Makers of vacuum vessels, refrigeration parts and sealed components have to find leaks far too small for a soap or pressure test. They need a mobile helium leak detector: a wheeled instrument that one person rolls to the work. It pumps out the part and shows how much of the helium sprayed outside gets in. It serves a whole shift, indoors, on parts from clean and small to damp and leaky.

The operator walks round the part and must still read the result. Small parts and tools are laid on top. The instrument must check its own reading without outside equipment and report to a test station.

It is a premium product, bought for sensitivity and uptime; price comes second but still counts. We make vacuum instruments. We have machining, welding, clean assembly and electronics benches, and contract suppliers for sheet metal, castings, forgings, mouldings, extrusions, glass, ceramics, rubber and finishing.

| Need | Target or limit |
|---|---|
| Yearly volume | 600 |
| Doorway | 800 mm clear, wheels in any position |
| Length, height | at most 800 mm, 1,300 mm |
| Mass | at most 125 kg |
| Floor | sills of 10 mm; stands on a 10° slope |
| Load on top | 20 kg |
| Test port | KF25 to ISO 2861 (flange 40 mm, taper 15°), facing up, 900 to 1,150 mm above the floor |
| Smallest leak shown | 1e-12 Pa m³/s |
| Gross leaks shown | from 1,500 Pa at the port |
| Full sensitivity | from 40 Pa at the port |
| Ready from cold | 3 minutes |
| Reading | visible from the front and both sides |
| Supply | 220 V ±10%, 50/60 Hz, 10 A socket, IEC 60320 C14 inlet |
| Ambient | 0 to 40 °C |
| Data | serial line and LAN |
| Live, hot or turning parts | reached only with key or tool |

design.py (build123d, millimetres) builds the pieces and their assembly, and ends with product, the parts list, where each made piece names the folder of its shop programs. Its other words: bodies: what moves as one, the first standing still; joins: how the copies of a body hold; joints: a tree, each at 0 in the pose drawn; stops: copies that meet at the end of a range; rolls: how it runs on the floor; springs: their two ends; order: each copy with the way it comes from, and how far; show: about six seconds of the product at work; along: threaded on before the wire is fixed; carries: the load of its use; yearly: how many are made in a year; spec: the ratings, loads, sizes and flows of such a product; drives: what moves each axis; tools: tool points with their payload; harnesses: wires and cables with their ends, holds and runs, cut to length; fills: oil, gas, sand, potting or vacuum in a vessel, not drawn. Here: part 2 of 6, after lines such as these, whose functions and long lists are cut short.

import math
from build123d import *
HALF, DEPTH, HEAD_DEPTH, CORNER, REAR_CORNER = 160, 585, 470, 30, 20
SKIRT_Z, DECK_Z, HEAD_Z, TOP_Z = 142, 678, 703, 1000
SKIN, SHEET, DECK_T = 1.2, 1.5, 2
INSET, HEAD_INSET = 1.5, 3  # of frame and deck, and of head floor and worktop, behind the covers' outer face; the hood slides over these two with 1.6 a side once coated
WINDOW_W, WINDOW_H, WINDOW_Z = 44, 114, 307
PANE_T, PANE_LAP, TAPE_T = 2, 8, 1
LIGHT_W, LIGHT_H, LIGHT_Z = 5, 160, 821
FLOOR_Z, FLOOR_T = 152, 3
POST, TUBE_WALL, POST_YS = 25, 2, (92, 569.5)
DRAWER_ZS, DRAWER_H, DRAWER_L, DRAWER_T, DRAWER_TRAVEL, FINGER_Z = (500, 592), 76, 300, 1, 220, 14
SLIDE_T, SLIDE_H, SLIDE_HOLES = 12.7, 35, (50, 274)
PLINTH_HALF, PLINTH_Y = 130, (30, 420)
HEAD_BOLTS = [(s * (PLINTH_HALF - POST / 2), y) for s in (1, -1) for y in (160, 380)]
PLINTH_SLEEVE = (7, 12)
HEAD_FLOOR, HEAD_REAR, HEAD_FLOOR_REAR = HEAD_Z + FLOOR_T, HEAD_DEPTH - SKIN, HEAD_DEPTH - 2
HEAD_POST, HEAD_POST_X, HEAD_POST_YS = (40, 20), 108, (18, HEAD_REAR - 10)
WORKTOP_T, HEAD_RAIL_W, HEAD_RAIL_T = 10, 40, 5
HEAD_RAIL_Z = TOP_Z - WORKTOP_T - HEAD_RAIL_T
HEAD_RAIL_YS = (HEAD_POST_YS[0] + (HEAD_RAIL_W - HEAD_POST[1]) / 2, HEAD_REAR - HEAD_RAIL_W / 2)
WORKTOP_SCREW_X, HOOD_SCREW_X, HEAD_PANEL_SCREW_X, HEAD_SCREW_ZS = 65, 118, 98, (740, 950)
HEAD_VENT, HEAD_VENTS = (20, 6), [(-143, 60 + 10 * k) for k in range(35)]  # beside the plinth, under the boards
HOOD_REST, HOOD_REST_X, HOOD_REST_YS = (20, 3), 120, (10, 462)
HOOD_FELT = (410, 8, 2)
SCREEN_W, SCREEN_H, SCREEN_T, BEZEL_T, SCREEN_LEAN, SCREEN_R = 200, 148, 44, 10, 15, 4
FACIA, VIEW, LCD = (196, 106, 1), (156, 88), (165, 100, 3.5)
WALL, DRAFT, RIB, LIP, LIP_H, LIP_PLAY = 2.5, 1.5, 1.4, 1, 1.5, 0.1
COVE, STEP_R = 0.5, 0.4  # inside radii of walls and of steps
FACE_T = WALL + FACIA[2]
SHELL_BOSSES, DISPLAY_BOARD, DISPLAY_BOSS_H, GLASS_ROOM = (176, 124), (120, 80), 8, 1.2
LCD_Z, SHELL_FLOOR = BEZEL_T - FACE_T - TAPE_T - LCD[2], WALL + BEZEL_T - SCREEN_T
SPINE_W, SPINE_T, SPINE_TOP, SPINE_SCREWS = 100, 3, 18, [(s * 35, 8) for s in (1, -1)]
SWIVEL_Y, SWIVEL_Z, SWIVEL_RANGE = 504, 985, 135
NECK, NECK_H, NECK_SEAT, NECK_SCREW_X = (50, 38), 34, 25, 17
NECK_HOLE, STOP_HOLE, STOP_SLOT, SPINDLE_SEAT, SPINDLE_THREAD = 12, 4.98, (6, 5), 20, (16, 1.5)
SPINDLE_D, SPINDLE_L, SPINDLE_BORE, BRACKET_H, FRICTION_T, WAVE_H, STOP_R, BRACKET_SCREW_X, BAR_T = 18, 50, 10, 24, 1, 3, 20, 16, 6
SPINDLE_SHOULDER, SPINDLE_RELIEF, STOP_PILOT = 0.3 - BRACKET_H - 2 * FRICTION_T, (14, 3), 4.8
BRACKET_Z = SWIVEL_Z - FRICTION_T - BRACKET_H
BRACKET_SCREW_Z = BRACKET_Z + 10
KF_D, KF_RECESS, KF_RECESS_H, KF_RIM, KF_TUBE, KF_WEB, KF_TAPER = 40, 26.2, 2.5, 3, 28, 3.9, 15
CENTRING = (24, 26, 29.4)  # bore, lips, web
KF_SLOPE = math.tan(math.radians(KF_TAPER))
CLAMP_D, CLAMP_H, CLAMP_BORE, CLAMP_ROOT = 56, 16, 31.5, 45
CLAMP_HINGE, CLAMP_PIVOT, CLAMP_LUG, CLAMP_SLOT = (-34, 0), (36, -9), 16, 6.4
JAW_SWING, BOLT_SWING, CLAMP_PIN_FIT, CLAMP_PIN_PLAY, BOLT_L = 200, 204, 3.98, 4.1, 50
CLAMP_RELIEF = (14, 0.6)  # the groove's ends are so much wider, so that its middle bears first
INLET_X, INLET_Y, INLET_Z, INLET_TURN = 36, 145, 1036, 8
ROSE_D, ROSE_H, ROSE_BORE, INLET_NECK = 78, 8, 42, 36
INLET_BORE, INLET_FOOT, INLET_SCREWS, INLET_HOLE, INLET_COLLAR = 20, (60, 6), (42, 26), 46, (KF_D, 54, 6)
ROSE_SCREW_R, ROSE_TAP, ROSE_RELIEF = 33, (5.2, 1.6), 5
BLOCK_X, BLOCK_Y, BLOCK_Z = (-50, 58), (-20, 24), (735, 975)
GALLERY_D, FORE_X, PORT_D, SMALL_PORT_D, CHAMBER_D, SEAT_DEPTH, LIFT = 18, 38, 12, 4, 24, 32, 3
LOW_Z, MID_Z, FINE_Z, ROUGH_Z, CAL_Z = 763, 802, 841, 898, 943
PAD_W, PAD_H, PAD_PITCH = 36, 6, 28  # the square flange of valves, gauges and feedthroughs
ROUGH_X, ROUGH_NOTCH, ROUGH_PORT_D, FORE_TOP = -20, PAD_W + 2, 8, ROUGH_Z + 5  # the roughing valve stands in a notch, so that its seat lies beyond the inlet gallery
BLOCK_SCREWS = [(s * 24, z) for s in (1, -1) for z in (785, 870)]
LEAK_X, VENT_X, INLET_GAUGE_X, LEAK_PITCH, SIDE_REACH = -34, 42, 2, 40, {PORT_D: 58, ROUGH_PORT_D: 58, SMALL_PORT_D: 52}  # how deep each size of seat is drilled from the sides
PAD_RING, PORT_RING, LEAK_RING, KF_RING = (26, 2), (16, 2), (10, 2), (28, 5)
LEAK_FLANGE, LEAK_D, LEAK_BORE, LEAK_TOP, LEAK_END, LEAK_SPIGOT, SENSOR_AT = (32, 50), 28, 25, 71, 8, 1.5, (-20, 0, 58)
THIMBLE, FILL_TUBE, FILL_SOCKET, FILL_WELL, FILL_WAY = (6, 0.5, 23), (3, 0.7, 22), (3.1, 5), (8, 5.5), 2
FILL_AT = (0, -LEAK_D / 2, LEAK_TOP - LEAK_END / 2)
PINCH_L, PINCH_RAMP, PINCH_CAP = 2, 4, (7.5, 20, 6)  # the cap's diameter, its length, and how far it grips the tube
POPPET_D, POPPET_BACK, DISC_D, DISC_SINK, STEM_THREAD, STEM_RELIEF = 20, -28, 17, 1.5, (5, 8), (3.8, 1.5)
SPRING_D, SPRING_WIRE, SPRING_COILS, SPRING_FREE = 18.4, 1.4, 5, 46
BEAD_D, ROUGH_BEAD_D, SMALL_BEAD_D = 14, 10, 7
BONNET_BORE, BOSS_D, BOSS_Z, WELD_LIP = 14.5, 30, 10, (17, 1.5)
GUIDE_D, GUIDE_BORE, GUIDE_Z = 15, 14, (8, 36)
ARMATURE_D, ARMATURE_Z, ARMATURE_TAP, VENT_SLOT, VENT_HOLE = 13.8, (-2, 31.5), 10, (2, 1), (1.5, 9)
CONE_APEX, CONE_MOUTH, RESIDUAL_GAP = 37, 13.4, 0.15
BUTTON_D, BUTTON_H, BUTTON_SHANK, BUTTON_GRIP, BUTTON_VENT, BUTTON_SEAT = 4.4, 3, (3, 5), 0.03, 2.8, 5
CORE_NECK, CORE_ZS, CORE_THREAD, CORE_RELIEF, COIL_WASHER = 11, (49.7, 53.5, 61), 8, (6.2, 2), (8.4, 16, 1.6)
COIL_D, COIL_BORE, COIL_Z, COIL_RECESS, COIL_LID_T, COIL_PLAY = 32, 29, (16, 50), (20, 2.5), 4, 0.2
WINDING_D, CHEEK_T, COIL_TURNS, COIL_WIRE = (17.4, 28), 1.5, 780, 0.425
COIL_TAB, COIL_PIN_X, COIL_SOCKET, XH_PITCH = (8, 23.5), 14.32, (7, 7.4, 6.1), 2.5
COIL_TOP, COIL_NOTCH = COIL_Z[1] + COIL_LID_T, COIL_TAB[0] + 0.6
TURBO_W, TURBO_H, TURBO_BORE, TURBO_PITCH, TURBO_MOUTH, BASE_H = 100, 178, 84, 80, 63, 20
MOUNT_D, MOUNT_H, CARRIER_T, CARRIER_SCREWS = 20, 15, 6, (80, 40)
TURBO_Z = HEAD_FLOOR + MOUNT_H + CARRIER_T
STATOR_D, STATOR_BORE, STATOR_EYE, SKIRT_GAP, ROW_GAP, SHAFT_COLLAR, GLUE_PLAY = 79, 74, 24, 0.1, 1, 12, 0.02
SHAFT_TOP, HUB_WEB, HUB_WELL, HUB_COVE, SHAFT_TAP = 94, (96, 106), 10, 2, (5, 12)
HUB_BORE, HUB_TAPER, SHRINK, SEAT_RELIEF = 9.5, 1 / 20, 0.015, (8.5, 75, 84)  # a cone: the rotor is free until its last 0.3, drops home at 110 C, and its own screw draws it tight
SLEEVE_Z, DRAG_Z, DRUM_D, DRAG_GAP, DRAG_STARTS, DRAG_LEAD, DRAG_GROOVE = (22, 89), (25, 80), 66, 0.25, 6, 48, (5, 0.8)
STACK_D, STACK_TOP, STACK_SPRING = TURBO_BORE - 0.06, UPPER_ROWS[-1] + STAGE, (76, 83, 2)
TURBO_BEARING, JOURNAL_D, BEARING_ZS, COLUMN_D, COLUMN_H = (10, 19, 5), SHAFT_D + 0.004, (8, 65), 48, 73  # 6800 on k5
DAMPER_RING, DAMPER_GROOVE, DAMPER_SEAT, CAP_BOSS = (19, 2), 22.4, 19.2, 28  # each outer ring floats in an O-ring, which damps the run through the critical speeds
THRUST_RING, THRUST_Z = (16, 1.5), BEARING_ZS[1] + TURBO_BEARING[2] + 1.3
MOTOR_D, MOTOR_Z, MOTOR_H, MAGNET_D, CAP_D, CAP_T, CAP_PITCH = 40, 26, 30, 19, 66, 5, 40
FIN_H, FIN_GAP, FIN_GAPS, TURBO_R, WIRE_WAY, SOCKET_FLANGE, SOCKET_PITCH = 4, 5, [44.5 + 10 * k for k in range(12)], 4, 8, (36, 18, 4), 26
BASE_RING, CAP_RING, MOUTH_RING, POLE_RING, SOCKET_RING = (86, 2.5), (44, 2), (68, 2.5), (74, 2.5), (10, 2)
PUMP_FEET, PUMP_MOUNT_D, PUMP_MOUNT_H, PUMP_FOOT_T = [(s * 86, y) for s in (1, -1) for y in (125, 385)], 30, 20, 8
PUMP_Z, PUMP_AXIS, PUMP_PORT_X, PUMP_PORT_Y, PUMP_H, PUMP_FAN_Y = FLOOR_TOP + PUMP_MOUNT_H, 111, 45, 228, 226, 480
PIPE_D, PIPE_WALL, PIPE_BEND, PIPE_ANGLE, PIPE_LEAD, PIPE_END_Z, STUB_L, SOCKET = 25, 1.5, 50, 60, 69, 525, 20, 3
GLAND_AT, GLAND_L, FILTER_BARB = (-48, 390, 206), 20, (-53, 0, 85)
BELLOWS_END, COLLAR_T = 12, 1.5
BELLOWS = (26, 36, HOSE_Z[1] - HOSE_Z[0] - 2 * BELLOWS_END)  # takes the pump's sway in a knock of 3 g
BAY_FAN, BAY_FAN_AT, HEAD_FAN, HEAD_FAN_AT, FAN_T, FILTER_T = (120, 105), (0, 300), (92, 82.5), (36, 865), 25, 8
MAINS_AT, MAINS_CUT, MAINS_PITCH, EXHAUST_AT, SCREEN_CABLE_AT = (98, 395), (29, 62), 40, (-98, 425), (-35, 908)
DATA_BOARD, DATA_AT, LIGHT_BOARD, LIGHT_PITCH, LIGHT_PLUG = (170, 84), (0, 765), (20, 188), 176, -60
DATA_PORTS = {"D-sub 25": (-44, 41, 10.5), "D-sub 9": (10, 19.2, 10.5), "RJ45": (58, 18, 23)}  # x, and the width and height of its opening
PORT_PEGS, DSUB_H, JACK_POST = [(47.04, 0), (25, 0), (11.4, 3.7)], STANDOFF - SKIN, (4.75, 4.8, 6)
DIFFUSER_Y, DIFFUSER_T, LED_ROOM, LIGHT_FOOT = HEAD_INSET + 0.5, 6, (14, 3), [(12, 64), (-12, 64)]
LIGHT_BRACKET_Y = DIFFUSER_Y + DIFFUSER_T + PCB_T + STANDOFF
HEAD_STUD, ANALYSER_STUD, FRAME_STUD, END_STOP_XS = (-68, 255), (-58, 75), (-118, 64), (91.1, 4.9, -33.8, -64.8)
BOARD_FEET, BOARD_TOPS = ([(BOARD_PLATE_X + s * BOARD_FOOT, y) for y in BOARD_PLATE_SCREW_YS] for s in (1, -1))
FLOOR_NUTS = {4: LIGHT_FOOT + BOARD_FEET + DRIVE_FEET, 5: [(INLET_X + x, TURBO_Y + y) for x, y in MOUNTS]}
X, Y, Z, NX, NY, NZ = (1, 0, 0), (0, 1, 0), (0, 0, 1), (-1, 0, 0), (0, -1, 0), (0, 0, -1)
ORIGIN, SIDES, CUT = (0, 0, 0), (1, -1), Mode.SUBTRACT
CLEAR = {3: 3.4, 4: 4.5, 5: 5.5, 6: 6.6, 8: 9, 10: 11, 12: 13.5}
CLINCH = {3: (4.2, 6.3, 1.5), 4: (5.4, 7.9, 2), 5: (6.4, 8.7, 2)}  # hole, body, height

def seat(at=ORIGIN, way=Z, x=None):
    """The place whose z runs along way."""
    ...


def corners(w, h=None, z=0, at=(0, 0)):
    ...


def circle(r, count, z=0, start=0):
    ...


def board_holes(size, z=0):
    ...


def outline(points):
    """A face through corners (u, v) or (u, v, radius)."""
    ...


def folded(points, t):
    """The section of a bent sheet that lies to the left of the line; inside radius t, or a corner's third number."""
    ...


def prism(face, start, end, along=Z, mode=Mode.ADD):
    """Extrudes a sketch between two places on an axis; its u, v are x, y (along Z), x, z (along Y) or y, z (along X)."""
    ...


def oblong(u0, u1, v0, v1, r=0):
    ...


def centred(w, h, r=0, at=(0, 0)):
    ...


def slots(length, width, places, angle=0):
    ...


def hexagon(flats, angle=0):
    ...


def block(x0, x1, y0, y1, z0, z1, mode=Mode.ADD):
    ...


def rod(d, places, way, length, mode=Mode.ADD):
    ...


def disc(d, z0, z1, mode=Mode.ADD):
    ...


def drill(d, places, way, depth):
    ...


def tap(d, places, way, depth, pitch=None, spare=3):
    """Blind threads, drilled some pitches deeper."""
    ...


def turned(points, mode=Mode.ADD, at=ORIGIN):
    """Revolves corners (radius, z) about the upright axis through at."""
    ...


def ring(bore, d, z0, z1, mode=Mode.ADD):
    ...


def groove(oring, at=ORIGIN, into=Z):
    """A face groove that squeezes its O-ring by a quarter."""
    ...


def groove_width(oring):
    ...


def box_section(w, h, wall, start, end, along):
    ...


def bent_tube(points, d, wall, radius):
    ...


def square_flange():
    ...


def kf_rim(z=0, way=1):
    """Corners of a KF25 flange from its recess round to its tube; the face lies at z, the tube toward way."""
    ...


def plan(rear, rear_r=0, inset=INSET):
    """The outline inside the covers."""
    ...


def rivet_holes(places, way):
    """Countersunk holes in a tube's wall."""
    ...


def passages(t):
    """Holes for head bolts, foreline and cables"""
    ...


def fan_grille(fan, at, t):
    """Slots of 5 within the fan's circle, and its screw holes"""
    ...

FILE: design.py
def make_slide_runner():
    h = SLIDE_H / 2
    half = [(4.2, h - 1.6), (8.5, h - 1.6), (8.5, h - 5.5), (SLIDE_T, h - 5.5)]
    with BuildPart() as p:
        prism(outline(half + [(u, -v) for u, v in half[::-1]]), -DRAWER_L, 0, Y)
        block(4, 6.5, -30 - DRAWER_TRAVEL, -20, 5.5, 10.5, CUT)
        drill(4, [(SLIDE_T, -y, 0) for y in SLIDE_HOLES], NX, 7)
    return p.part


# ======== Head frame and covers

def plinth_tube(length):
    """Mitred at both ends; its long side lies toward +x."""
    h, w = length / 2, POST / 2
    box_section(POST, POST, TUBE_WALL, -h, h, Y)
    prism(outline([(w + 1, -h - 1), (w + 1, h + 1), (-w - 1, h - POST - 1), (-w - 1, POST + 1 - h)]), -POST, POST, mode=Mode.INTERSECT)


def make_plinth_side():
    with BuildPart() as p:
        plinth_tube(PLINTH_Y[1] - PLINTH_Y[0])
        drill(PLINTH_SLEEVE[1] + 0.2, [(0, y - sum(PLINTH_Y) / 2, -POST / 2) for x, y in HEAD_BOLTS if x > 0], Z, POST)
    return p.part


def make_plinth_sleeve():  # keeps a head bolt from crushing the tube
    return make_ring(*PLINTH_SLEEVE, POST)


def make_plinth_end():
    with BuildPart() as p:
        plinth_tube(2 * PLINTH_HALF)
    return p.part


def make_head_floor():
    with BuildPart() as p:
        prism(plan(HEAD_FLOOR_REAR, REAR_CORNER - INSET, HEAD_INSET), 0, FLOOR_T)
        passages(FLOOR_T)
        prism(slots(*HEAD_VENT, HEAD_VENTS), 0, FLOOR_T, mode=CUT)  # let the boards' cooling air and the buzzer's sound out
        drill(4, [HEAD_STUD], Z, FLOOR_T)
        for d, places in FLOOR_NUTS.items():
            drill(CLINCH[d][0], places, Z, FLOOR_T)
    return p.part


def make_hood_rest():  # carries the hood while its screws are out
    width, t = HOOD_REST
    with BuildPart() as p:
        prism(centred(width, width, 2), -t, 0)
    return p.part


def make_head_post():
    with BuildPart() as p:
        box_section(*HEAD_POST, TUBE_WALL, 0, HEAD_RAIL_Z - HEAD_FLOOR, Z)
        rivet_holes([(x - HEAD_POST_X, HEAD_POST[1] / 2, z - HEAD_FLOOR) for x in (HOOD_SCREW_X, HEAD_PANEL_SCREW_X) for z in HEAD_SCREW_ZS], NY)
    return p.part


def make_head_rail():
    with BuildPart() as p:
        prism(centred(2 * HEAD_POST_X + HEAD_POST[0], HEAD_RAIL_W), 0, HEAD_RAIL_T)
        drill(CLEAR[4], [(s * WORKTOP_SCREW_X, 0) for s in SIDES], Z, HEAD_RAIL_T)
    return p.part


def make_screen_bar():
    half = HEAD_POST_X - HEAD_POST[0] / 2
    with BuildPart() as p:
        block(-half, half, -BAR_T, 0, -45, 15)
        drill(CLEAR[5], [(s * BRACKET_SCREW_X, 0, 0) for s in SIDES], NY, BAR_T)
    return p.part


def make_hood():
    r, rear_r, edge = CORNER - SKIN, REAR_CORNER - SKIN, HEAD_POST_X + 0.5
    with BuildPart() as p:
        prism(folded([(-edge, HEAD_DEPTH), (-HALF, HEAD_DEPTH, rear_r), (-HALF, 0, r), (HALF, 0, r), (HALF, HEAD_DEPTH, rear_r), (edge, HEAD_DEPTH)], SKIN), 0, TOP_Z - HEAD_Z)
        prism(slots(LIGHT_H, LIGHT_W, [(0, LIGHT_Z - HEAD_Z)], 90), 0, SKIN, Y, CUT)
        drill(CLEAR[4], [(s * HOOD_SCREW_X, HEAD_DEPTH, z - HEAD_Z) for s in SIDES for z in HEAD_SCREW_ZS], NY, SKIN)
    return p.part


def jack_xs():
    return [DATA_AT[0] + x + s * pitch / 2 for (x, _, _), (pitch, _) in zip(DATA_PORTS.values(), PORT_PEGS[:2]) for s in SIDES]


def make_head_panel():
    edge = HEAD_POST_X - 0.5
    with BuildPart() as p:
        prism(oblong(-edge, edge, HEAD_Z, TOP_Z, 1), 0, SKIN, Y)
        block(-NECK[0] / 2 - 1, NECK[0] / 2 + 1, 0, SKIN, SWIVEL_Z - SPINDLE_L - 2, TOP_Z, CUT)
        fan_grille(HEAD_FAN, HEAD_FAN_AT, SKIN)
        prism(slots(56, 5, [(-52, 815 + 8 * k) for k in range(10)]), 0, SKIN, Y, CUT)
        for x, w, h in DATA_PORTS.values():
            prism(centred(w, h, 1, (DATA_AT[0] + x, DATA_AT[1])), 0, SKIN, Y, CUT)
        drill(3.2, [(x, 0, DATA_AT[1]) for x in jack_xs()], Y, SKIN)
        drill(4.2, [(DATA_AT[0] + x, 0, DATA_AT[1] + z) for x, z, _ in board_holes(DATA_BOARD)], Y, SKIN)
        drill(16, [(SCREEN_CABLE_AT[0], 0, SCREEN_CABLE_AT[1])], Y, SKIN)
        drill(CLEAR[4], [(s * HEAD_PANEL_SCREW_X, 0, z) for s in SIDES for z in HEAD_SCREW_ZS], Y, SKIN)
    return p.part


def make_worktop():
    with BuildPart() as p:
        prism(plan(HEAD_DEPTH - HEAD_INSET, REAR_CORNER - HEAD_INSET, HEAD_INSET), 0, WORKTOP_T)
        drill(INLET_HOLE, [(INLET_X, INLET_Y)], Z, WORKTOP_T)
        drill(INLET_COLLAR[1], [(INLET_X, INLET_Y, WORKTOP_T)], NZ, INLET_COLLAR[2])
        screws = [(INLET_X + x, INLET_Y + y) for x, y, _ in circle(ROSE_SCREW_R, 3)]
        drill(CLEAR[4], screws, Z, WORKTOP_T)
        drill(8, screws, Z, 4)
        tap(4, [(s * WORKTOP_SCREW_X, y) for s in SIDES for y in HEAD_RAIL_YS] + BOARD_TOPS, Z, 6.2)
    return p.part


def make_hood_felt():  # on the worktop's side edges: it centres the hood as it slides down, and keeps it from rattling
    with BuildPart() as p:
        prism(centred(*HOOD_FELT[:2], 1), 0, HOOD_FELT[2])
    return p.part


def make_light_diffuser():
    ends = [(0, s * LIGHT_PITCH / 2, DIFFUSER_T) for s in SIDES]
    with BuildPart() as p:
        prism(centred(*LIGHT_BOARD, 3), 0, DIFFUSER_T)
        prism(centred(LED_ROOM[0], LIGHT_H + 6, 3.5), 0, LED_ROOM[1], mode=CUT)  # room for the LEDs
        drill(CLEAR[3], ends, NZ, DIFFUSER_T)
        drill(6.5, ends, NZ, 3)
    return p.part


def make_light_bracket():
    with BuildPart() as p:
        prism(folded([(-SHEET, LIGHT_Z - HEAD_FLOOR + 98), (-SHEET, 0), (56, 0)], SHEET), -20, 20, X)
        drill(4.2, [(0, 0, LIGHT_Z - HEAD_FLOOR + s * LIGHT_PITCH / 2) for s in SIDES], NY, SHEET)
        prism(centred(18, 24, 3, (0, LIGHT_Z - HEAD_FLOOR + LIGHT_PLUG)), -SHEET, 0, Y, CUT)
        drill(CLEAR[4], [(x, y - LIGHT_BRACKET_Y) for x, y in LIGHT_FOOT], Z, SHEET)
    return p.part


# ======== Screen: z out of its face, origin in the middle of the parting

def drafted(face, z, length, mode=Mode.ADD, draft=DRAFT):
    """Extrudes up or down from z, narrowing as it goes."""
    extrude(Plane((0, 0, z), x_dir=X, z_dir=Z if length > 0 else NZ) * face, amount=abs(length), taper=draft, mode=mode)


def bosses(d, places, way, length, mode=Mode.ADD):
    """Cones that narrow by half a degree to d at their tips."""
    with Locations(*[seat(at, way) for at in places]):
        Cone(d / 2 + length * math.tan(math.radians(0.5)), d / 2, length, align=(Align.CENTER, Align.CENTER, Align.MIN), mode=mode)


def edges_at(part, z):
    return part.edges().filter_by(lambda edge: all(abs((edge @ k).Z - z) < 0.01 for k in (0, 0.5, 1)))


def roots(part, z):
    """The edges where ribs and bosses stand on a floor at that height."""
    floors = part.faces().filter_by_position(Axis.Z, z - 0.01, z + 0.01)
    return [edge for floor in floors for wire in floor.inner_wires() if wire.length < VIEW[0] for edge in wire.edges()]


def lip_line(outward=0):
    """The inside of the housing's wall at the parting, or a line so far into the wall."""
    return centred(SCREEN_W - 2 * (WALL - outward), SCREEN_H - 2 * (WALL - outward), SCREEN_R - WALL + outward)


def hollow(face, z, depth, radius):
    """A drafted pocket with a rounded floor."""
    with BuildPart(mode=Mode.PRIVATE) as room:
        drafted(face, z, depth)
        fillet(edges_at(room.part, z + depth), radius)
    add(room.part, mode=CUT)


def make_screen_bezel():
    inner, band, recess = BEZEL_T - FACE_T, BEZEL_T - WALL, FACIA[1] / 2 + STEP_R
    ramp = [(recess + STEP_R, inner), (recess + WALL, band)]
    with BuildPart() as room:  # its floor follows the facia's recess
        drafted(lip_line(), 0, band)
        prism(outline(ramp + [(-y, z) for y, z in ramp[::-1]]), -SCREEN_W / 2, SCREEN_W / 2, X, CUT)
        across = lambda: room.edges().filter_by(Axis.X).filter_by_position(Axis.Y, -recess - 2 * WALL, recess + 2 * WALL)
        fillet(across(), WALL)
        fillet(room.edges().filter_by_position(Axis.Z, inner - 0.01, BEZEL_T) - across(), COVE)
    with BuildPart() as p:
        drafted(centred(SCREEN_W, SCREEN_H, SCREEN_R), 0, BEZEL_T)
        fillet(edges_at(p.part, BEZEL_T), 1.2)
        drafted(lip_line(LIP), 0, -LIP_H)  # locates it in the shell
        fillet(p.faces().filter_by_position(Axis.Z, -0.01, 0.01)[0].inner_wires()[0].edges(), STEP_R)
        drafted(lip_line(), 0, -LIP_H, CUT, -DRAFT)
        add(room.part, mode=CUT)
        hollow(centred(FACIA[0] + 2 * STEP_R, 2 * recess, 1 + STEP_R), BEZEL_T, -FACIA[2], STEP_R)
        prism(centred(*VIEW, 1), inner, BEZEL_T, mode=CUT)
        for s in SIDES:  # ribs that locate the touch module
            drafted(slots(LCD[1] / 2, RIB, [(s * ((LCD[0] + RIB) / 2 + GLASS_ROOM), 0)], 90), inner, -3)
            for x in SIDES:
                drafted(slots(LCD[0] / 5, RIB, [(x * LCD[0] / 3, s * ((LCD[1] + RIB) / 2 + GLASS_ROOM))]), inner, -3)
        bosses(6, corners(*SHELL_BOSSES, band), NZ, band)
        fillet(roots(p.part, inner) + roots(p.part, band), STEP_R)
        drill(2.3, corners(*SHELL_BOSSES), Z, band + 0.5)
    return p.part


def make_screen_shell(drilled=True):
    deep, back = SCREEN_T - BEZEL_T, SHELL_FLOOR
    with BuildPart() as p:
        drafted(centred(SCREEN_W, SCREEN_H, SCREEN_R), 0, -deep)
        fillet(edges_at(p.part, -deep), 2)
        hollow(lip_line(), 0, back, COVE)
        hollow(lip_line(LIP + LIP_PLAY), 0, -LIP_H - STEP_R, STEP_R)  # takes the bezel's lip
        fillet(p.faces().sort_by(Axis.Z)[-1].inner_wires()[0].edges(), STEP_R)
        bosses(10, corners(*SHELL_BOSSES, back), Z, -back)
        bosses(6.5, corners(*SHELL_BOSSES, -deep), Z, -back, CUT)
        fillet(edges_at(p.part, -WALL), STEP_R)
        drill(3.2, corners(*SHELL_BOSSES), NZ, WALL)
        bosses(6, board_holes(DISPLAY_BOARD, back), Z, DISPLAY_BOSS_H)
        fillet(roots(p.part, back), COVE)
        drill(2.3, board_holes(DISPLAY_BOARD, back + DISPLAY_BOSS_H), NZ, DISPLAY_BOSS_H + 0.5)
        drill(CLEAR[3], [(*at, back) for at in SPINE_SCREWS], NZ, WALL)
        if drilled:
            drill(CLEAR[4], [(s * NECK_SCREW_X, -SCREEN_H / 2, BEZEL_T - NECK_SEAT) for s in SIDES], Y, 2 * WALL)
            drill(NECK_HOLE, [(0, -SCREEN_H / 2, BEZEL_T - NECK_SEAT)], Y, 2 * WALL)
    return p.part


def make_screen_facia():
    with BuildPart() as p:
        prism(centred(*FACIA[:2], 1), 0, FACIA[2])
        prism(centred(*VIEW, 1), 0, FACIA[2], mode=CUT)
    return p.part


def make_touchscreen():
    with BuildPart() as p:
        prism(centred(*LCD[:2], 1), 0, LCD[2])
        prism(centred(VIEW[0] - 2 * GLASS_ROOM, VIEW[1] - 2 * GLASS_ROOM, 1), LCD[2], BEZEL_T - LCD_Z - 0.2)
    return p.part


def make_screen_gasket():  # foam, adhesive on both faces
    with BuildPart() as p:
        prism(centred(*LCD[:2], 1), 0, TAPE_T)
        prism(centred(*VIEW, 1), 0, TAPE_T, mode=CUT)
    return p.part


NECK_TOP = Location((0, 0, NECK_H), (DRAFT - SCREEN_LEAN, 0, 0))


def make_screen_post():
    top = Plane(NECK_TOP)
    with BuildPart() as p:
        prism(centred(*NECK, 2), 0, NECK_H + 10)
        split(bisect_by=top, keep=Keep.BOTTOM)
        disc(SPINDLE_BORE, 0, NECK_H + 10, CUT)
        disc(SPINDLE_D, 0, SPINDLE_SEAT, CUT)
        tap(4, [top.from_local_coords((s * NECK_SCREW_X, 0)) for s in SIDES], -top.z_dir, 11)
        drill(STOP_HOLE, [(STOP_R, 0)], Z, 7)
        drill(STOP_PILOT, [(STOP_R, 0)], Z, 8)
    return p.part


def make_post_plate():  # a spine that takes a push on the screen from the shell's back into the post
    slope = math.tan(math.radians(DRAFT))
    toe, screws, heel = ((wall - SCREEN_H / 2 - z * slope, z) for wall, z in ((WALL, -3), (0, BEZEL_T - NECK_SEAT), (WALL, SHELL_FLOOR)))
    with BuildPart() as p:
        prism(folded([toe, heel, (SPINE_TOP, SHELL_FLOOR)], SPINE_T), -SPINE_W / 2, SPINE_W / 2, X)
        drill(NECK_HOLE, [(0, *screws)], (0, 1, slope), 2 * SPINE_T)
        drill(CLEAR[4], [(s * NECK_SCREW_X, *screws) for s in SIDES], (0, 1, slope), 2 * SPINE_T)
        drill(3, [(*at, SHELL_FLOOR) for at in SPINE_SCREWS], Z, SPINE_T)
    return p.part


def make_screen_spindle():
    r, bore, crest, (root, relief) = SPINDLE_D / 2, SPINDLE_BORE / 2, SPINDLE_THREAD[0] / 2, SPINDLE_RELIEF
    with BuildPart() as p:
        turned([(bore, SPINDLE_SEAT), (r - 0.5, SPINDLE_SEAT), (r + 0.03, SPINDLE_SEAT - 1.5), (r + 0.03, 1), (r - 0.04, 0), (r - 0.04, SPINDLE_SHOULDER), (crest, SPINDLE_SHOULDER),
                (crest, 1 - SPINDLE_L), (crest - 1, -SPINDLE_L), (bore, -SPINDLE_L)])
        ring(root, SPINDLE_D, SPINDLE_SHOULDER - relief, SPINDLE_SHOULDER, CUT)
    return p.part


def make_screen_bracket():
    r, back = NECK[0] / 2, HEAD_REAR - SWIVEL_Y
    with BuildPart() as p:
        disc(2 * r, 0, BRACKET_H)
        block(-r, r, back, 0, 0, BRACKET_H)
        disc(SPINDLE_D, 0, BRACKET_H, CUT)
        sweep_angle = SWIVEL_RANGE - math.degrees(0.5 / STOP_R)
        with BuildSketch(Plane.XY.offset(BRACKET_H)):
            with BuildLine(mode=Mode.PRIVATE) as arc:
                CenterArc((0, 0), STOP_R, -sweep_angle, 2 * sweep_angle)
            SlotArc(arc.edge(), STOP_SLOT[0])
        extrude(amount=-STOP_SLOT[1], mode=CUT)
        tap(5, [(s * BRACKET_SCREW_X, back, BRACKET_SCREW_Z - BRACKET_Z) for s in SIDES], Y, 12)
    return p.part


def make_friction_washer():
    return make_ring(SPINDLE_D + 0.2, 32, FRICTION_T)


# ======== Inlet, KF25 joints and foreline

def make_inlet():  # it stands on the valve block and floats with the analyser, 3 clear of worktop and rose
    face, end, (foot, high) = INLET_Z - TOP_Z, BLOCK_Z[1] - TOP_Z, INLET_FOOT
    with BuildPart() as p:
        turned([(12, face - KF_RECESS_H), *kf_rim(face, -1), (KF_TUBE / 2, face - 11), (INLET_NECK / 2, face - 11, 1), (INLET_NECK / 2, 2), (KF_D / 2, 0),
                (KF_D / 2, end + high, 0.5), (foot / 2, end + high), (foot / 2, end), (INLET_BORE / 2, end), (INLET_BORE / 2, -2), (12, 2)])
        drill(CLEAR[4], corners(*INLET_SCREWS, end), Z, high)
    return p.part


def make_inlet_rose():
    r = ROSE_D / 2
    with BuildPart() as p:
        turned([(ROSE_BORE / 2, ROSE_H), (r - 1, ROSE_H), (r, ROSE_H - 1), (r, 0), (INLET_HOLE / 2, 0), (INLET_HOLE / 2, ROSE_RELIEF), (ROSE_BORE / 2, ROSE_RELIEF)])
        tap(4, circle(ROSE_SCREW_R, 3), Z, ROSE_TAP[0], spare=ROSE_TAP[1])
    return p.part


def make_inlet_collar():  # keeps dirt out of the head, and cushions a push on the inlet
    return make_ring(*INLET_COLLAR)


def make_inlet_cap():
    with BuildPart() as p:
        turned([(0, KF_RECESS_H), *kf_rim(), (KF_TUBE / 2, 6, 0.5), (0, 6)])
    return p.part


def make_centring_ring():
    h, (bore, lips, web) = KF_WEB / 2, CENTRING
    with BuildPart() as p:
        ring(bore, lips, -h - 2, h + 2)
        ring(bore, web, -h, h)
        Torus(sum(KF_RING) / 2, KF_RING[1] / 2, mode=CUT)
    return p.part


def clamp_half(side):
    """Half the ring, without the web to its hinge."""
    h = CLAMP_H / 2
    turned([(CLAMP_BORE / 2, -h), (CLAMP_D / 2, -h, 2), (CLAMP_D / 2, h, 2), (CLAMP_BORE / 2, h)])
    block(-CLAMP_D, CLAMP_D, side * 1.5, -side * CLAMP_D, -h, h, CUT)


def clamp_groove():
    for reach, wider in ((CLAMP_D, 0), CLAMP_RELIEF):
        flank = [(d / 2, KF_RIM + KF_WEB / 2 - 0.02 + wider + (KF_D - d) / 2 * KF_SLOPE, corner) for d, corner in ((CLAMP_BORE - 1, 0), (CLAMP_ROOT, 1))]
        with BuildPart(mode=Mode.PRIVATE) as room:
            turned(flank + [(r, -z, corner) for r, z, corner in flank[::-1]])
            block(-CLAMP_D, CLAMP_D, -reach, reach, -CLAMP_H, CLAMP_H, Mode.INTERSECT)
        add(room.part, mode=CUT)


def make_clamp_body(drilled=True):
    h, (hx, _), (px, py) = CLAMP_H / 2, CLAMP_HINGE, CLAMP_PIVOT
    with BuildPart() as p:
        clamp_half(-1)
        prism(outline([(hx - 5, 5, 4.9), (hx - 5, -5, 4), (-19, -18), (-24, -1.5), (hx + 5, -1.5), (hx + 5, 5, 4.9)]), -h, h)
        prism(outline([(24, -3), (19, -18), (px + 6, py - 6, 5), (px + 6, -3, 5)]), -h, h)
        block(hx - 6, hx + 7, -20, 6, -CLAMP_SLOT / 2, CLAMP_SLOT / 2, CUT)
        block(px - 7, px + 7, -20, 0, -CLAMP_SLOT / 2, CLAMP_SLOT / 2, CUT)
        clamp_groove()
        if drilled:
            drill(CLAMP_PIN_FIT, [(*CLAMP_HINGE, -h), (*CLAMP_PIVOT, -h)], Z, CLAMP_H)
    return p.part


def make_clamp_jaw(drilled=True):
    h, (hx, _), (px, _) = CLAMP_H / 2, CLAMP_HINGE, CLAMP_PIVOT
    with BuildPart() as p:
        clamp_half(1)
        prism(outline([(hx - 5, -5, 4.9), (hx - 5, 5, 4), (-19, 18), (-24, 1.5), (hx + 5, 1.5), (hx + 5, -5, 4.9)]), -3, 3)
        fillet(p.edges().filter_by(GeomType.CIRCLE).filter_by_position(Axis.Z, -3.1, 3.1).filter_by(lambda edge: abs(2 * edge.radius - CLAMP_D) < 0.01), 0.5)
        prism(outline([(24, 3), (19, CLAMP_LUG), (px + 7, CLAMP_LUG, 2), (px + 7, 3, 2)]), -h, h)
        prism(oblong(px - 3.5, px + 9, -2.8, 2.8, 1), 0, CLAMP_LUG, Y, CUT)
        clamp_groove()
        if drilled:
            drill(CLAMP_PIN_PLAY, [(*CLAMP_HINGE, -h)], Z, CLAMP_H)
    return p.part


def make_eye_bolt():
    with BuildPart() as p:
        disc(10, -3, 3)
        rod(5, [ORIGIN], Y, BOLT_L)
        disc(CLAMP_PIN_PLAY, -3, 3, CUT)
    return p.part


def make_wing_nut():
    with BuildPart() as p:
        turned([(0, 0), (5, 0), (4, 6.5), (0, 6.5)])
        for s in SIDES:
            prism(outline([(s * 3, 1.5), (s * 12.5, 8.5, 2), (s * 12.5, 13, 2), (s * 8, 13, 2), (s * 3, 6)]), -1, 1, Y)
        disc(5, 0, 13, CUT)
    return p.part


def make_foreline_flange():
    with BuildPart() as p:
        square_flange()
        disc(PIPE_D - 2 * PIPE_WALL, 0, PAD_H, CUT)
        disc(PIPE_D + 0.1, PAD_H - SOCKET, PAD_H, CUT)
    return p.part


def foreline():
    """The corners of the pipe's centre line."""
    x, y = PUMP_PORT_X - INLET_X - FORE_X, PUMP_PORT_Y - INLET_Y
    fall, end = math.hypot(x, y) / math.tan(math.radians(PIPE_ANGLE)), PIPE_END_Z + STUB_L - BLOCK_Z[0] + PAD_H - 2 * SOCKET
    return [ORIGIN, (0, 0, -PIPE_LEAD), (x, y, -PIPE_LEAD - fall), (x, y, end)]


def make_foreline_pipe():
    with BuildPart() as p:
        bent_tube(foreline(), PIPE_D, PIPE_WALL, PIPE_BEND)
    return p.part


def make_flange_stub():
    bore, socket = PIPE_D / 2 - PIPE_WALL, PIPE_D / 2 + 0.05
    with BuildPart() as p:
        turned([(bore, KF_RECESS_H), *kf_rim(), (KF_TUBE / 2, STUB_L), (socket, STUB_L), (socket, STUB_L - SOCKET), (bore, STUB_L - SOCKET)])
    return p.part


def make_bellows_end():
    bore, collar, under = CENTRING[0] / 2, BELLOWS[1] / 2, BELLOWS_END - COLLAR_T
    with BuildPart() as p:
        turned([(bore, KF_RECESS_H), *kf_rim(), (KF_TUBE / 2, under), (collar, under), (collar, BELLOWS_END), (bore, BELLOWS_END)])
    return p.part


def make_bellows():
    return make_ring(*BELLOWS)


# ======== Vane pump

def make_vane_pump():
    axis, glass = PUMP_AXIS, WINDOW_Z - PUMP_Z
    with BuildPart() as p:
        prism(oblong(-98, 98, 105, 405, 12), 0, PUMP_FOOT_T)
        prism(oblong(-66, 66, 24, 196, 18), 26, 195, Y)  # oil casing
        prism(slots(146, 5, [(0, 54 + 16 * k) for k in range(8)]), 40, 185, Y)
        prism(slots(100, 32, [(0, glass)], 90), 21, 26, Y)  # sight glass
        prism(slots(88, 20, [(0, glass)], 90), 21, 23, Y, CUT)
        rod(20, [(0, 26, 44)], NY, 8)  # drain plug
        rod(30, [(0, 150, 196)], Z, 14)  # filler plug
        prism(oblong(-76, 76, PUMP_FOOT_T, 200, 10), 195, 280, Y)  # port housing
        rod(22, [(0, 264, 200)], Z, 16)  # gas ballast knob
        rod(160, [(0, 280, axis)], Y, 30)
        with Locations(seat((0, 300, axis + 94), X)):
            Torus(14, 4)  # lifting eye
        rod(136, [(0, 310, axis)], Y, PUMP_FAN_Y - 310)  # motor
        for k in range(10):
            prism(slots(154, 3, [(0, axis)], 18 * k + 9), 310, PUMP_FAN_Y, Y)
        prism(oblong(-48, 48, 330, 450, 8), axis + 60, PUMP_H)  # terminal box
        extrude(seat(GLAND_AT, NX) * hexagon(19), amount=4)
        rod(17, [GLAND_AT], NX, GLAND_L)
        rod(158, [(0, PUMP_FAN_Y - 6, axis)], Y, 54)  # fan cowl
        drill(154, [(0, PUMP_FAN_Y, axis)], Y, 46)
        prism(slots(90, 6, [(0, axis + 11 * k) for k in range(-4, 5)]), PUMP_FAN_Y + 46, PUMP_FAN_Y + 48, Y, CUT)
        drill(14.1, [(0, PUMP_FAN_Y, axis)], NY, 40)
        for s in SIDES:
            turned([(11, 200), (11, PUMP_H - KF_RECESS_H), *kf_rim(PUMP_H, -1), (KF_TUBE / 2, 200)], at=(s * PUMP_PORT_X, PUMP_PORT_Y, 0))
        drill(22, [(s * PUMP_PORT_X, PUMP_PORT_Y, 200) for s in SIDES], NZ, 30)
        drill(CLEAR[8], PUMP_FEET, Z, PUMP_FOOT_T)
    return p.part


def make_vane_pump_rotor():
    with BuildPart() as p:
        turned([(0, -40), (7, -40), (7, 0.2), (16, 0.2), (16, 6), (62, 6), (62, 8), (16, 8), (16, 34), (7, 34), (7, 45.8), (0, 45.8)])
        with Locations((0, 0, 20)), PolarLocations(38, 9):
            Box(46, 2, 24)
    return p.part


def make_rubber_mount(d, h, thread, stud):
    with BuildPart() as p:
        turned([(0, -stud), (thread / 2, -stud), (thread / 2, 0), (d / 2, 0), (d / 2, h), (0, h)])
        disc(thread, h - 1.4 * thread, h, CUT)
    return p.part


def make_mist_filter():
    with BuildPart() as p:
        turned([(0, 24), (11, 24), (11, KF_RECESS_H), *kf_rim(), (KF_TUBE / 2, 26), (36, 26, 6), (36, 104), (39, 104), (39, 132, 5), (0, 132)])
        bent_tube([(-30, 0, 118), (FILTER_BARB[0], 0, 118), FILTER_BARB], 12, 0, 8)
    return p.part


def make_exhaust_fitting():
    with BuildPart() as p:
        prism(hexagon(22), 0, 6)
        turned([(0, -32), (6, -32), (6, -12), (8, -12), (8, 6), (6, 6), (6, 24), (0, 24)])
        disc(9, -32, 24, CUT)
    return p.part


# ======== Valve block and valves

# name: the middle of the valve's flange about the inlet's axis, the way out, the seat's bore
VALVES = {"roughing": ((ROUGH_X, 0, ROUGH_Z), NX, ROUGH_PORT_D), "backing": ((BLOCK_X[1], 0, LOW_Z), X, PORT_D),
          "medium": ((0, BLOCK_Y[0], MID_Z), NY, PORT_D), "fine": ((0, BLOCK_Y[0], FINE_Z), NY, PORT_D),
          "vent": ((BLOCK_X[1], 0, CAL_Z), X, SMALL_PORT_D), "calibration": ((BLOCK_X[0], 0, CAL_Z), NX, SMALL_PORT_D)}
GAUGES = [(INLET_GAUGE_X, BLOCK_Y[0], CAL_Z), (0, BLOCK_Y[0], LOW_Z)]


def flange_taps(at, out):
    tap(4, [(seat(at, out) * Pos(c)).position for c in corners(PAD_PITCH)], -Vector(out), 7)

def make_valve_block():
    (front, back), (z0, z1) = BLOCK_Y, BLOCK_Z
    own = lambda x, y, z: (x, y, z - z0)
    with BuildPart() as p:
        block(*BLOCK_X, *BLOCK_Y, 0, z1 - z0)
        block(BLOCK_X[0], ROUGH_X, *BLOCK_Y, ROUGH_Z - z0 - ROUGH_NOTCH / 2, ROUGH_Z - z0 + ROUGH_NOTCH / 2, CUT)
        drill(GALLERY_D, [own(0, 0, z1)], NZ, z1 - MID_Z)  # inlet gallery
        groove(PAD_RING, own(0, 0, z1), NZ)
        tap(4, corners(*INLET_SCREWS, z1 - z0), NZ, 7)
        drill(GALLERY_D, [(FORE_X, 0, 0)], Z, FORE_TOP - z0)  # foreline gallery
        flange_taps((FORE_X, 0, 0), NZ)
        for at, out, bore in VALVES.values():
            drill(CHAMBER_D, [own(*at)], -Vector(out), SEAT_DEPTH)
            drill(bore, [own(*at)], -Vector(out), back - front if out == NY else SIDE_REACH[bore])
            flange_taps(own(*at), out)
        for at, depth in zip(GAUGES, (-front, back - front)):
            drill(PORT_D + 1, [own(*at)], Y, depth)
            flange_taps(own(*at), NY)
        for z in (LOW_Z, MID_Z, FINE_Z):
            groove(PORT_RING, own(0, back, z), NY)
        drill(10, [own(VENT_X, front, CAL_Z)], Y, -front)  # M10 x 1 for the vent filter
        drill(4, [own(LEAK_X, front, CAL_Z)], Y, -front)
        tap(4, [own(LEAK_X, front, CAL_Z + s * LEAK_PITCH / 2) for s in SIDES], Y, 7)
        drill(CLEAR[5], [own(x, front, z) for x, z in BLOCK_SCREWS], Y, back - front)
        drill(10, [own(x, front, z) for x, z in BLOCK_SCREWS], Y, 6.5)
    return p.part


def make_valve_bonnet():  # magnetic: it leads the flux from the can to the armature's foot
    r, under, (lip, high) = CHAMBER_D / 2 - 0.05, ARMATURE_Z[0], WELD_LIP
    with BuildPart() as p:
        square_flange()
        turned([(0, under), (r - 0.5, under), (r, under + 0.5), (r, PAD_H), (BOSS_D / 2, PAD_H), (BOSS_D / 2, BOSS_Z), (0, BOSS_Z)])
        disc(lip, BOSS_Z, BOSS_Z + high)
        disc(BONNET_BORE, under, GUIDE_Z[0], CUT)
        disc(GUIDE_D + 0.1, GUIDE_Z[0], BOSS_Z + high, CUT)
    return p.part


def make_guide_tube():  # not magnetic; it keeps the air from the armature
    with BuildPart() as p:
        ring(GUIDE_BORE, GUIDE_D, *GUIDE_Z)
    return p.part


def make_valve_core():
    apex, spigot, r, neck, crest = CONE_APEX, GUIDE_BORE / 2 - 0.03, GUIDE_D / 2, CORE_NECK / 2, CORE_THREAD / 2
    mouth, (shoulder, root, top) = apex - CONE_MOUTH / 2, CORE_ZS
    with BuildPart() as p:
        turned([(0, apex), (CONE_MOUTH / 2, mouth), (spigot, mouth), (spigot, GUIDE_Z[1]), (r, GUIDE_Z[1]), (r, shoulder), (neck, shoulder), (neck, root),
                (crest, root), (crest, top - 0.8), (crest - 0.8, top), (0, top)])
        disc(BUTTON_SEAT, mouth, ARMATURE_Z[1] + BUTTON_H + LIFT, CUT)
        ring(CORE_RELIEF[0], CORE_NECK, root, root + CORE_RELIEF[1], CUT)
    return p.part


def make_valve_armature():
    r, apex, (foot, tip), (width, depth) = ARMATURE_D / 2, CONE_APEX - LIFT - RESIDUAL_GAP, ARMATURE_Z, VENT_SLOT
    with BuildPart() as p:
        turned([(0, foot), (r, foot), (r, apex - r), (apex - tip, tip), (0, tip)])
        tap(STEM_THREAD[0], [(0, 0, foot)], Z, ARMATURE_TAP)
        disc(BUTTON_VENT, foot, tip, CUT)
        drill(BUTTON_SHANK[0], [(0, 0, tip)], NZ, BUTTON_SHANK[1] + 1)
        block(-width / 2, width / 2, r - depth, r, foot, tip, CUT)  # slot and cross hole vent the room under the core and the blind thread
        drill(VENT_HOLE[0], [(0, r, VENT_HOLE[1])], NY, r)
    return p.part


def make_armature_stop():  # not magnetic; it keeps the cones apart, so that the armature drops off
    (d, length), head = BUTTON_SHANK, BUTTON_D / 2
    r = (d + BUTTON_GRIP) / 2
    with BuildPart() as p:
        turned([(0, -length), (r - 0.3, -length), (r, 0.8 - length), (r, 0), (head, 0), (head, BUTTON_H), (0, BUTTON_H)])
    return p.part


def make_valve_poppet():
    face, r, top, (d, length), (neck, relief) = 1 - SEAT_DEPTH, POPPET_D / 2, ARMATURE_Z[0], STEM_THREAD, STEM_RELIEF
    with BuildPart() as p:
        turned([(0, face), (r, face), (r, POPPET_BACK), (7.4, POPPET_BACK), (7.4, POPPET_BACK + 2), (4, POPPET_BACK + 4),
                (4, top), (d / 2, top), (d / 2, top + length - 0.5), (d / 2 - 0.5, top + length), (0, top + length)])
        ring(neck, d, top, top + relief, CUT)
        disc(DISC_D, face, face + DISC_SINK, CUT)
    return p.part


def make_valve_disc(bead=BEAD_D):
    r = bead / 2
    with BuildPart() as p:
        turned([(0, 2.5), (DISC_D / 2, 2.5), (DISC_D / 2, 0.6), (r + 1, 0.6), (r + 0.25, -0.2), (r - 0.25, -0.2), (r - 1, 0.6), (0, 0.6)])
    return p.part


def make_roughing_valve_disc():  # the air in a vented inlet adds 8 N to the spring's 27: 1.1 N/mm on this bead
    return make_valve_disc(ROUGH_BEAD_D)


def make_small_valve_disc():  # for vent and calibration valve; the vent valve opens against the air's pressure: 4 N on this bead
    return make_valve_disc(SMALL_BEAD_D)


def make_valve_spring():
    return make_ring(SPRING_D - 2 * SPRING_WIRE, SPRING_D, ARMATURE_Z[0] - POPPET_BACK)


def make_coil_can():
    with BuildPart() as p:
        ring(GUIDE_D + COIL_PLAY, COIL_D, BOSS_Z, COIL_Z[1])
        disc(COIL_BORE, *COIL_Z, CUT)
        disc(COIL_RECESS[0], BOSS_Z, BOSS_Z + COIL_RECESS[1], CUT)  # clears the weld
        block(0, COIL_D, -COIL_NOTCH / 2, COIL_NOTCH / 2, COIL_Z[1] - COIL_LID_T, COIL_Z[1], CUT)
    return p.part


def make_coil_lid():
    with BuildPart() as p:
        ring(CORE_NECK + COIL_PLAY, COIL_D, 0, COIL_LID_T)
        prism(oblong(COIL_PIN_X - 1.5, COIL_D, -COIL_NOTCH / 2, COIL_NOTCH / 2, 1), 0, COIL_LID_T, mode=CUT)
    return p.part


def make_coil_bobbin():
    (z0, z1), bore, barrel, cheek, (width, reach) = COIL_Z, (GUIDE_D + COIL_PLAY) / 2, WINDING_D[0] / 2, (COIL_BORE - 2 * COIL_PLAY) / 2, COIL_TAB
    with BuildPart() as p:
        turned([(bore, z0), (cheek, z0), (cheek, z0 + CHEEK_T - 0.3), (barrel, z0 + CHEEK_T, 0.4), (barrel, z1 - CHEEK_T, 0.4), (cheek, z1 - CHEEK_T + 0.3), (cheek, z1), (bore + 0.3, z1)])
        prism(outline([(barrel, -width / 2), (reach, -width / 2, 1), (reach, width / 2, 1), (barrel, width / 2)]), z1 - CHEEK_T + 0.3, z1)  # carries the socket
        drill(1, [(COIL_PIN_X, s * XH_PITCH / 2, z1) for s in SIDES], NZ, CHEEK_T)
    return p.part


def make_coil_winding():  # 6.9 ohm: 24 V pulls 47 N cold and 40 N warm across the 3 mm gap, 0.7 A holds 41 N
    with BuildPart() as p:
        ring(*WINDING_D, COIL_Z[0] + CHEEK_T, COIL_Z[1] - CHEEK_T)
        fillet(p.edges().filter_by(GeomType.CIRCLE), 0.4)
    return p.part


def make_coil_socket():  # JST XH, two pins, side entry
    (deep, wide, high), mouth, pin = COIL_SOCKET, COIL_TAB[1], 0.32
    with BuildPart() as p:
        block(mouth - deep, mouth, -wide / 2, wide / 2, 0, high)
        for y in (s * XH_PITCH / 2 for s in SIDES):
            block(COIL_PIN_X - pin, COIL_PIN_X + pin, y - pin, y + pin, -3.4, high / 2)
            block(COIL_PIN_X - pin, mouth - deep, y - pin, y + pin, high / 2 - pin, high / 2 + pin)
    return p.part


def make_pirani_gauge():
    with BuildPart() as p:
        square_flange()
        turned([(0, PAD_H), (9, PAD_H), (9, 16), (15, 16), (15, 56, 2), (0, 56)])
        disc(10, 0, 30, CUT)
        block(-6, 6, -3, 3, 56, 61)
    return p.part


def make_leak_flange():
    with BuildPart() as p:
        prism(centred(*LEAK_FLANGE, 6), 0, PAD_H)
        disc(LEAK_BORE - 0.2, PAD_H, PAD_H + LEAK_SPIGOT)
        disc(THIMBLE[0] + 0.2, 0, PAD_H + LEAK_SPIGOT, CUT)
        groove(LEAK_RING)
        drill(CLEAR[4], [(0, s * LEAK_PITCH / 2) for s in SIDES], Z, PAD_H)
    return p.part


def make_leak_reservoir():  # 27 cm3 of helium at 4 bar, of which 3% go in a year
    with BuildPart() as p:
        turned([(0, PAD_H), (LEAK_D / 2, PAD_H), (LEAK_D / 2, LEAK_TOP, 2), (0, LEAK_TOP)])
        disc(LEAK_BORE, PAD_H, LEAK_TOP - LEAK_END, CUT)
        drill(FILL_WELL[0], [(0, 0, LEAK_TOP - LEAK_END)], Z, FILL_WELL[1])
        drill(FILL_WAY, [FILL_AT], Y, LEAK_D / 2)
        drill(FILL_SOCKET[0], [FILL_AT], Y, FILL_SOCKET[1])
    return p.part


def make_fill_tube():  # the finished leak is pumped out and charged through it; pinch-off jaws then cold-weld it shut under pressure
    d, wall, length = FILL_TUBE
    flat, ramp = length - PINCH_L, length - PINCH_L - PINCH_RAMP
    width = round(math.pi * (d - wall) / 2 + wall, 1)
    with BuildPart() as p:
        turned([(d / 2 - wall, 0), (d / 2, 0), (d / 2, ramp), (width / 2, flat), (width / 2, length), (0, length), (0, flat - wall), (d / 2 - wall, ramp)])
        for s in SIDES:  # the marks of the jaws
            prism(outline([(s * width / 2, ramp), (s * wall, flat), (s * 0.1, length), (s * width, length), (s * width, ramp)]), -width, width, X, CUT)
    return p.part


def make_pinch_cap():  # guards the pinched edge
    d, length, grip = PINCH_CAP
    bore, room = FILL_TUBE[0] / 2 - 0.05, d / 2 - 1.5
    with BuildPart() as p:
        turned([(bore, 0), (d / 2, 0), (d / 2, length, 2), (0, length), (0, length - 1.5), (room, length - 1.5), (room, grip + PINCH_RAMP), (bore, grip)])
    return p.part


def make_leak_thimble():  # helium seeps through its quartz wall at 1e-8 Pa m3/s
    d, wall, length = THIMBLE
    with BuildPart() as p:
        for r, mode in ((d / 2, Mode.ADD), (d / 2 - wall, CUT)):
            disc(2 * r, 0, length - d / 2, mode)
            with Locations((0, 0, length - d / 2)):
                Sphere(r, arc_size1=0, align=None, mode=mode)
    return p.part


def make_leak_sensor():
    x, _, z = SENSOR_AT
    with BuildPart() as p:
        prism(centred(8, 8, 1, (0, z)), x, 0, X)
        disc(LEAK_D, 0, LEAK_TOP, CUT)
    return p.part


def make_vent_filter():
    with BuildPart() as p:
        prism(hexagon(13), 0, 4)
        turned([(2.5, -7), (5, -7), (5, 4), (4, 20), (0, 20), (0, 17), (2.5, 17)])
    return p.part


# ======== Molecular pump

def make_turbo_casing():
    w, shoulder = TURBO_W / 2, STACK_TOP + STACK_SPRING[2]
    with BuildPart() as p:
        prism(centred(TURBO_W, TURBO_W, TURBO_R), BASE_H, TURBO_H)
        turned([(0, BASE_H), (TURBO_BORE / 2 + 0.5, BASE_H), (TURBO_BORE / 2, BASE_H + 0.5), (TURBO_BORE / 2, shoulder), (STATOR_BORE / 2, shoulder),
                (STATOR_BORE / 2, STACK_TOP + 3), (TURBO_MOUTH / 2, STACK_TOP + 9), (TURBO_MOUTH / 2, TURBO_H), (0, TURBO_H)], CUT)
        for s in SIDES:  # cooling ribs
            for z in FIN_GAPS:
                block(s * (w - FIN_H), s * w, -w, w, z - FIN_GAP / 2, z + FIN_GAP / 2, CUT)
        groove(MOUTH_RING, (0, 0, TURBO_H), NZ)
        drill(PORT_D, [(0, -w, z - TURBO_Z) for z in (LOW_Z, MID_Z, FINE_Z)], Y, 12)
        tap(5, [(x, -w, z - TURBO_Z) for x, z in BLOCK_SCREWS], Y, 8.5)
        tap(5, corners(TURBO_PITCH, z=BASE_H), Z, 12)
        tap(5, corners(TURBO_PITCH, z=TURBO_H), NZ, 12)
    return p.part


def damper_groove(z):
    middle, half = z + TURBO_BEARING[2] / 2, groove_width(DAMPER_RING) / 2
    disc(DAMPER_GROOVE, middle - half, middle + half, CUT)


def make_turbo_base():
    r, lip, motor_top = DAMPER_SEAT / 2, THRUST_RING[0] / 2, MOTOR_Z + MOTOR_H
    with BuildPart() as p:
        prism(centred(TURBO_W, TURBO_W, TURBO_R), 0, BASE_H)
        disc(TURBO_BORE - 0.1, BASE_H, SLEEVE_Z[0])
        disc(COLUMN_D, BASE_H, COLUMN_H)
        turned([(0, 0), (MOTOR_D / 2, 0), (MOTOR_D / 2, motor_top), (MOTOR_D / 2 - 2, motor_top), (MOTOR_D / 2 - 2, motor_top + 5), (r + 0.6, motor_top + 5), (r, motor_top + 6.5),
                (r, THRUST_Z), (lip, THRUST_Z), (lip, COLUMN_H), (0, COLUMN_H)], CUT)
        damper_groove(BEARING_ZS[1])
        groove(BASE_RING, (0, 0, BASE_H), NZ)
        drill(CLEAR[5], corners(TURBO_PITCH), Z, BASE_H)
        drill(10, corners(TURBO_PITCH), Z, 5.5)
        tap(5, corners(*CARRIER_SCREWS), Z, 11)
        tap(4, corners(CAP_PITCH), Z, 8)
        drill(WIRE_WAY, [(0, TURBO_W / 2, BASE_H / 2)], NY, TURBO_W / 2)
        tap(3, [(s * SOCKET_PITCH / 2, TURBO_W / 2, BASE_H / 2) for s in SIDES], NY, 7)  # for the motor's socket
    return p.part


def make_bearing_cap():
    r, boss, well, floor = DAMPER_SEAT / 2, CAP_BOSS / 2, TURBO_BEARING[1] / 2 - 2, BEARING_ZS[0] - 1
    with BuildPart() as p:
        turned([(0, -CAP_T), (CAP_D / 2, -CAP_T), (CAP_D / 2, 0), (MOTOR_D / 2 - 0.02, 0), (MOTOR_D / 2 - 0.02, 3.5), (MOTOR_D / 2 - 0.5, 4), (boss, 4), (boss, 14),
                (r + 0.5, 14), (r, 13.5), (r, floor), (well, floor), (well, 2), (0, 2)])
        damper_groove(BEARING_ZS[0])
        groove(CAP_RING, ORIGIN, NZ)
        drill(CLEAR[4], corners(CAP_PITCH), NZ, CAP_T)
    return p.part


def hub_cone(z, more=0):
    """The corner at that height of the rotor's tapered bore, or of a cone so much larger across."""
    return (HUB_BORE + more - HUB_TAPER * (z - BEARING_ZS[1] - TURBO_BEARING[2])) / 2, z


def make_turbo_shaft(stock=0):
    r, tight, collar = JOURNAL_D / 2 + stock, SHRINK + 2 * stock, SHAFT_COLLAR / 2
    low, high = BEARING_ZS[0] + TURBO_BEARING[2], BEARING_ZS[1]
    with BuildPart() as p:
        turned([(0, low - 6), (r - stock - 0.5, low - 6), (r, low - 5.5 + stock), (r, low), (collar, low), (collar, high), (r, high), (r, high + 4.2), hub_cone(high + 4.7, tight),
                hub_cone(SHAFT_TOP - 0.5 - stock, tight), hub_cone(SHAFT_TOP, -1), (0, SHAFT_TOP)])
        ring(SEAT_RELIEF[0], SHAFT_COLLAR, *SEAT_RELIEF[1:], CUT)  # the cone bears at its ends, where the hub grows least at speed
        tap(SHAFT_TAP[0], [(0, 0, SHAFT_TOP)], NZ, SHAFT_TAP[1])
    return p.part
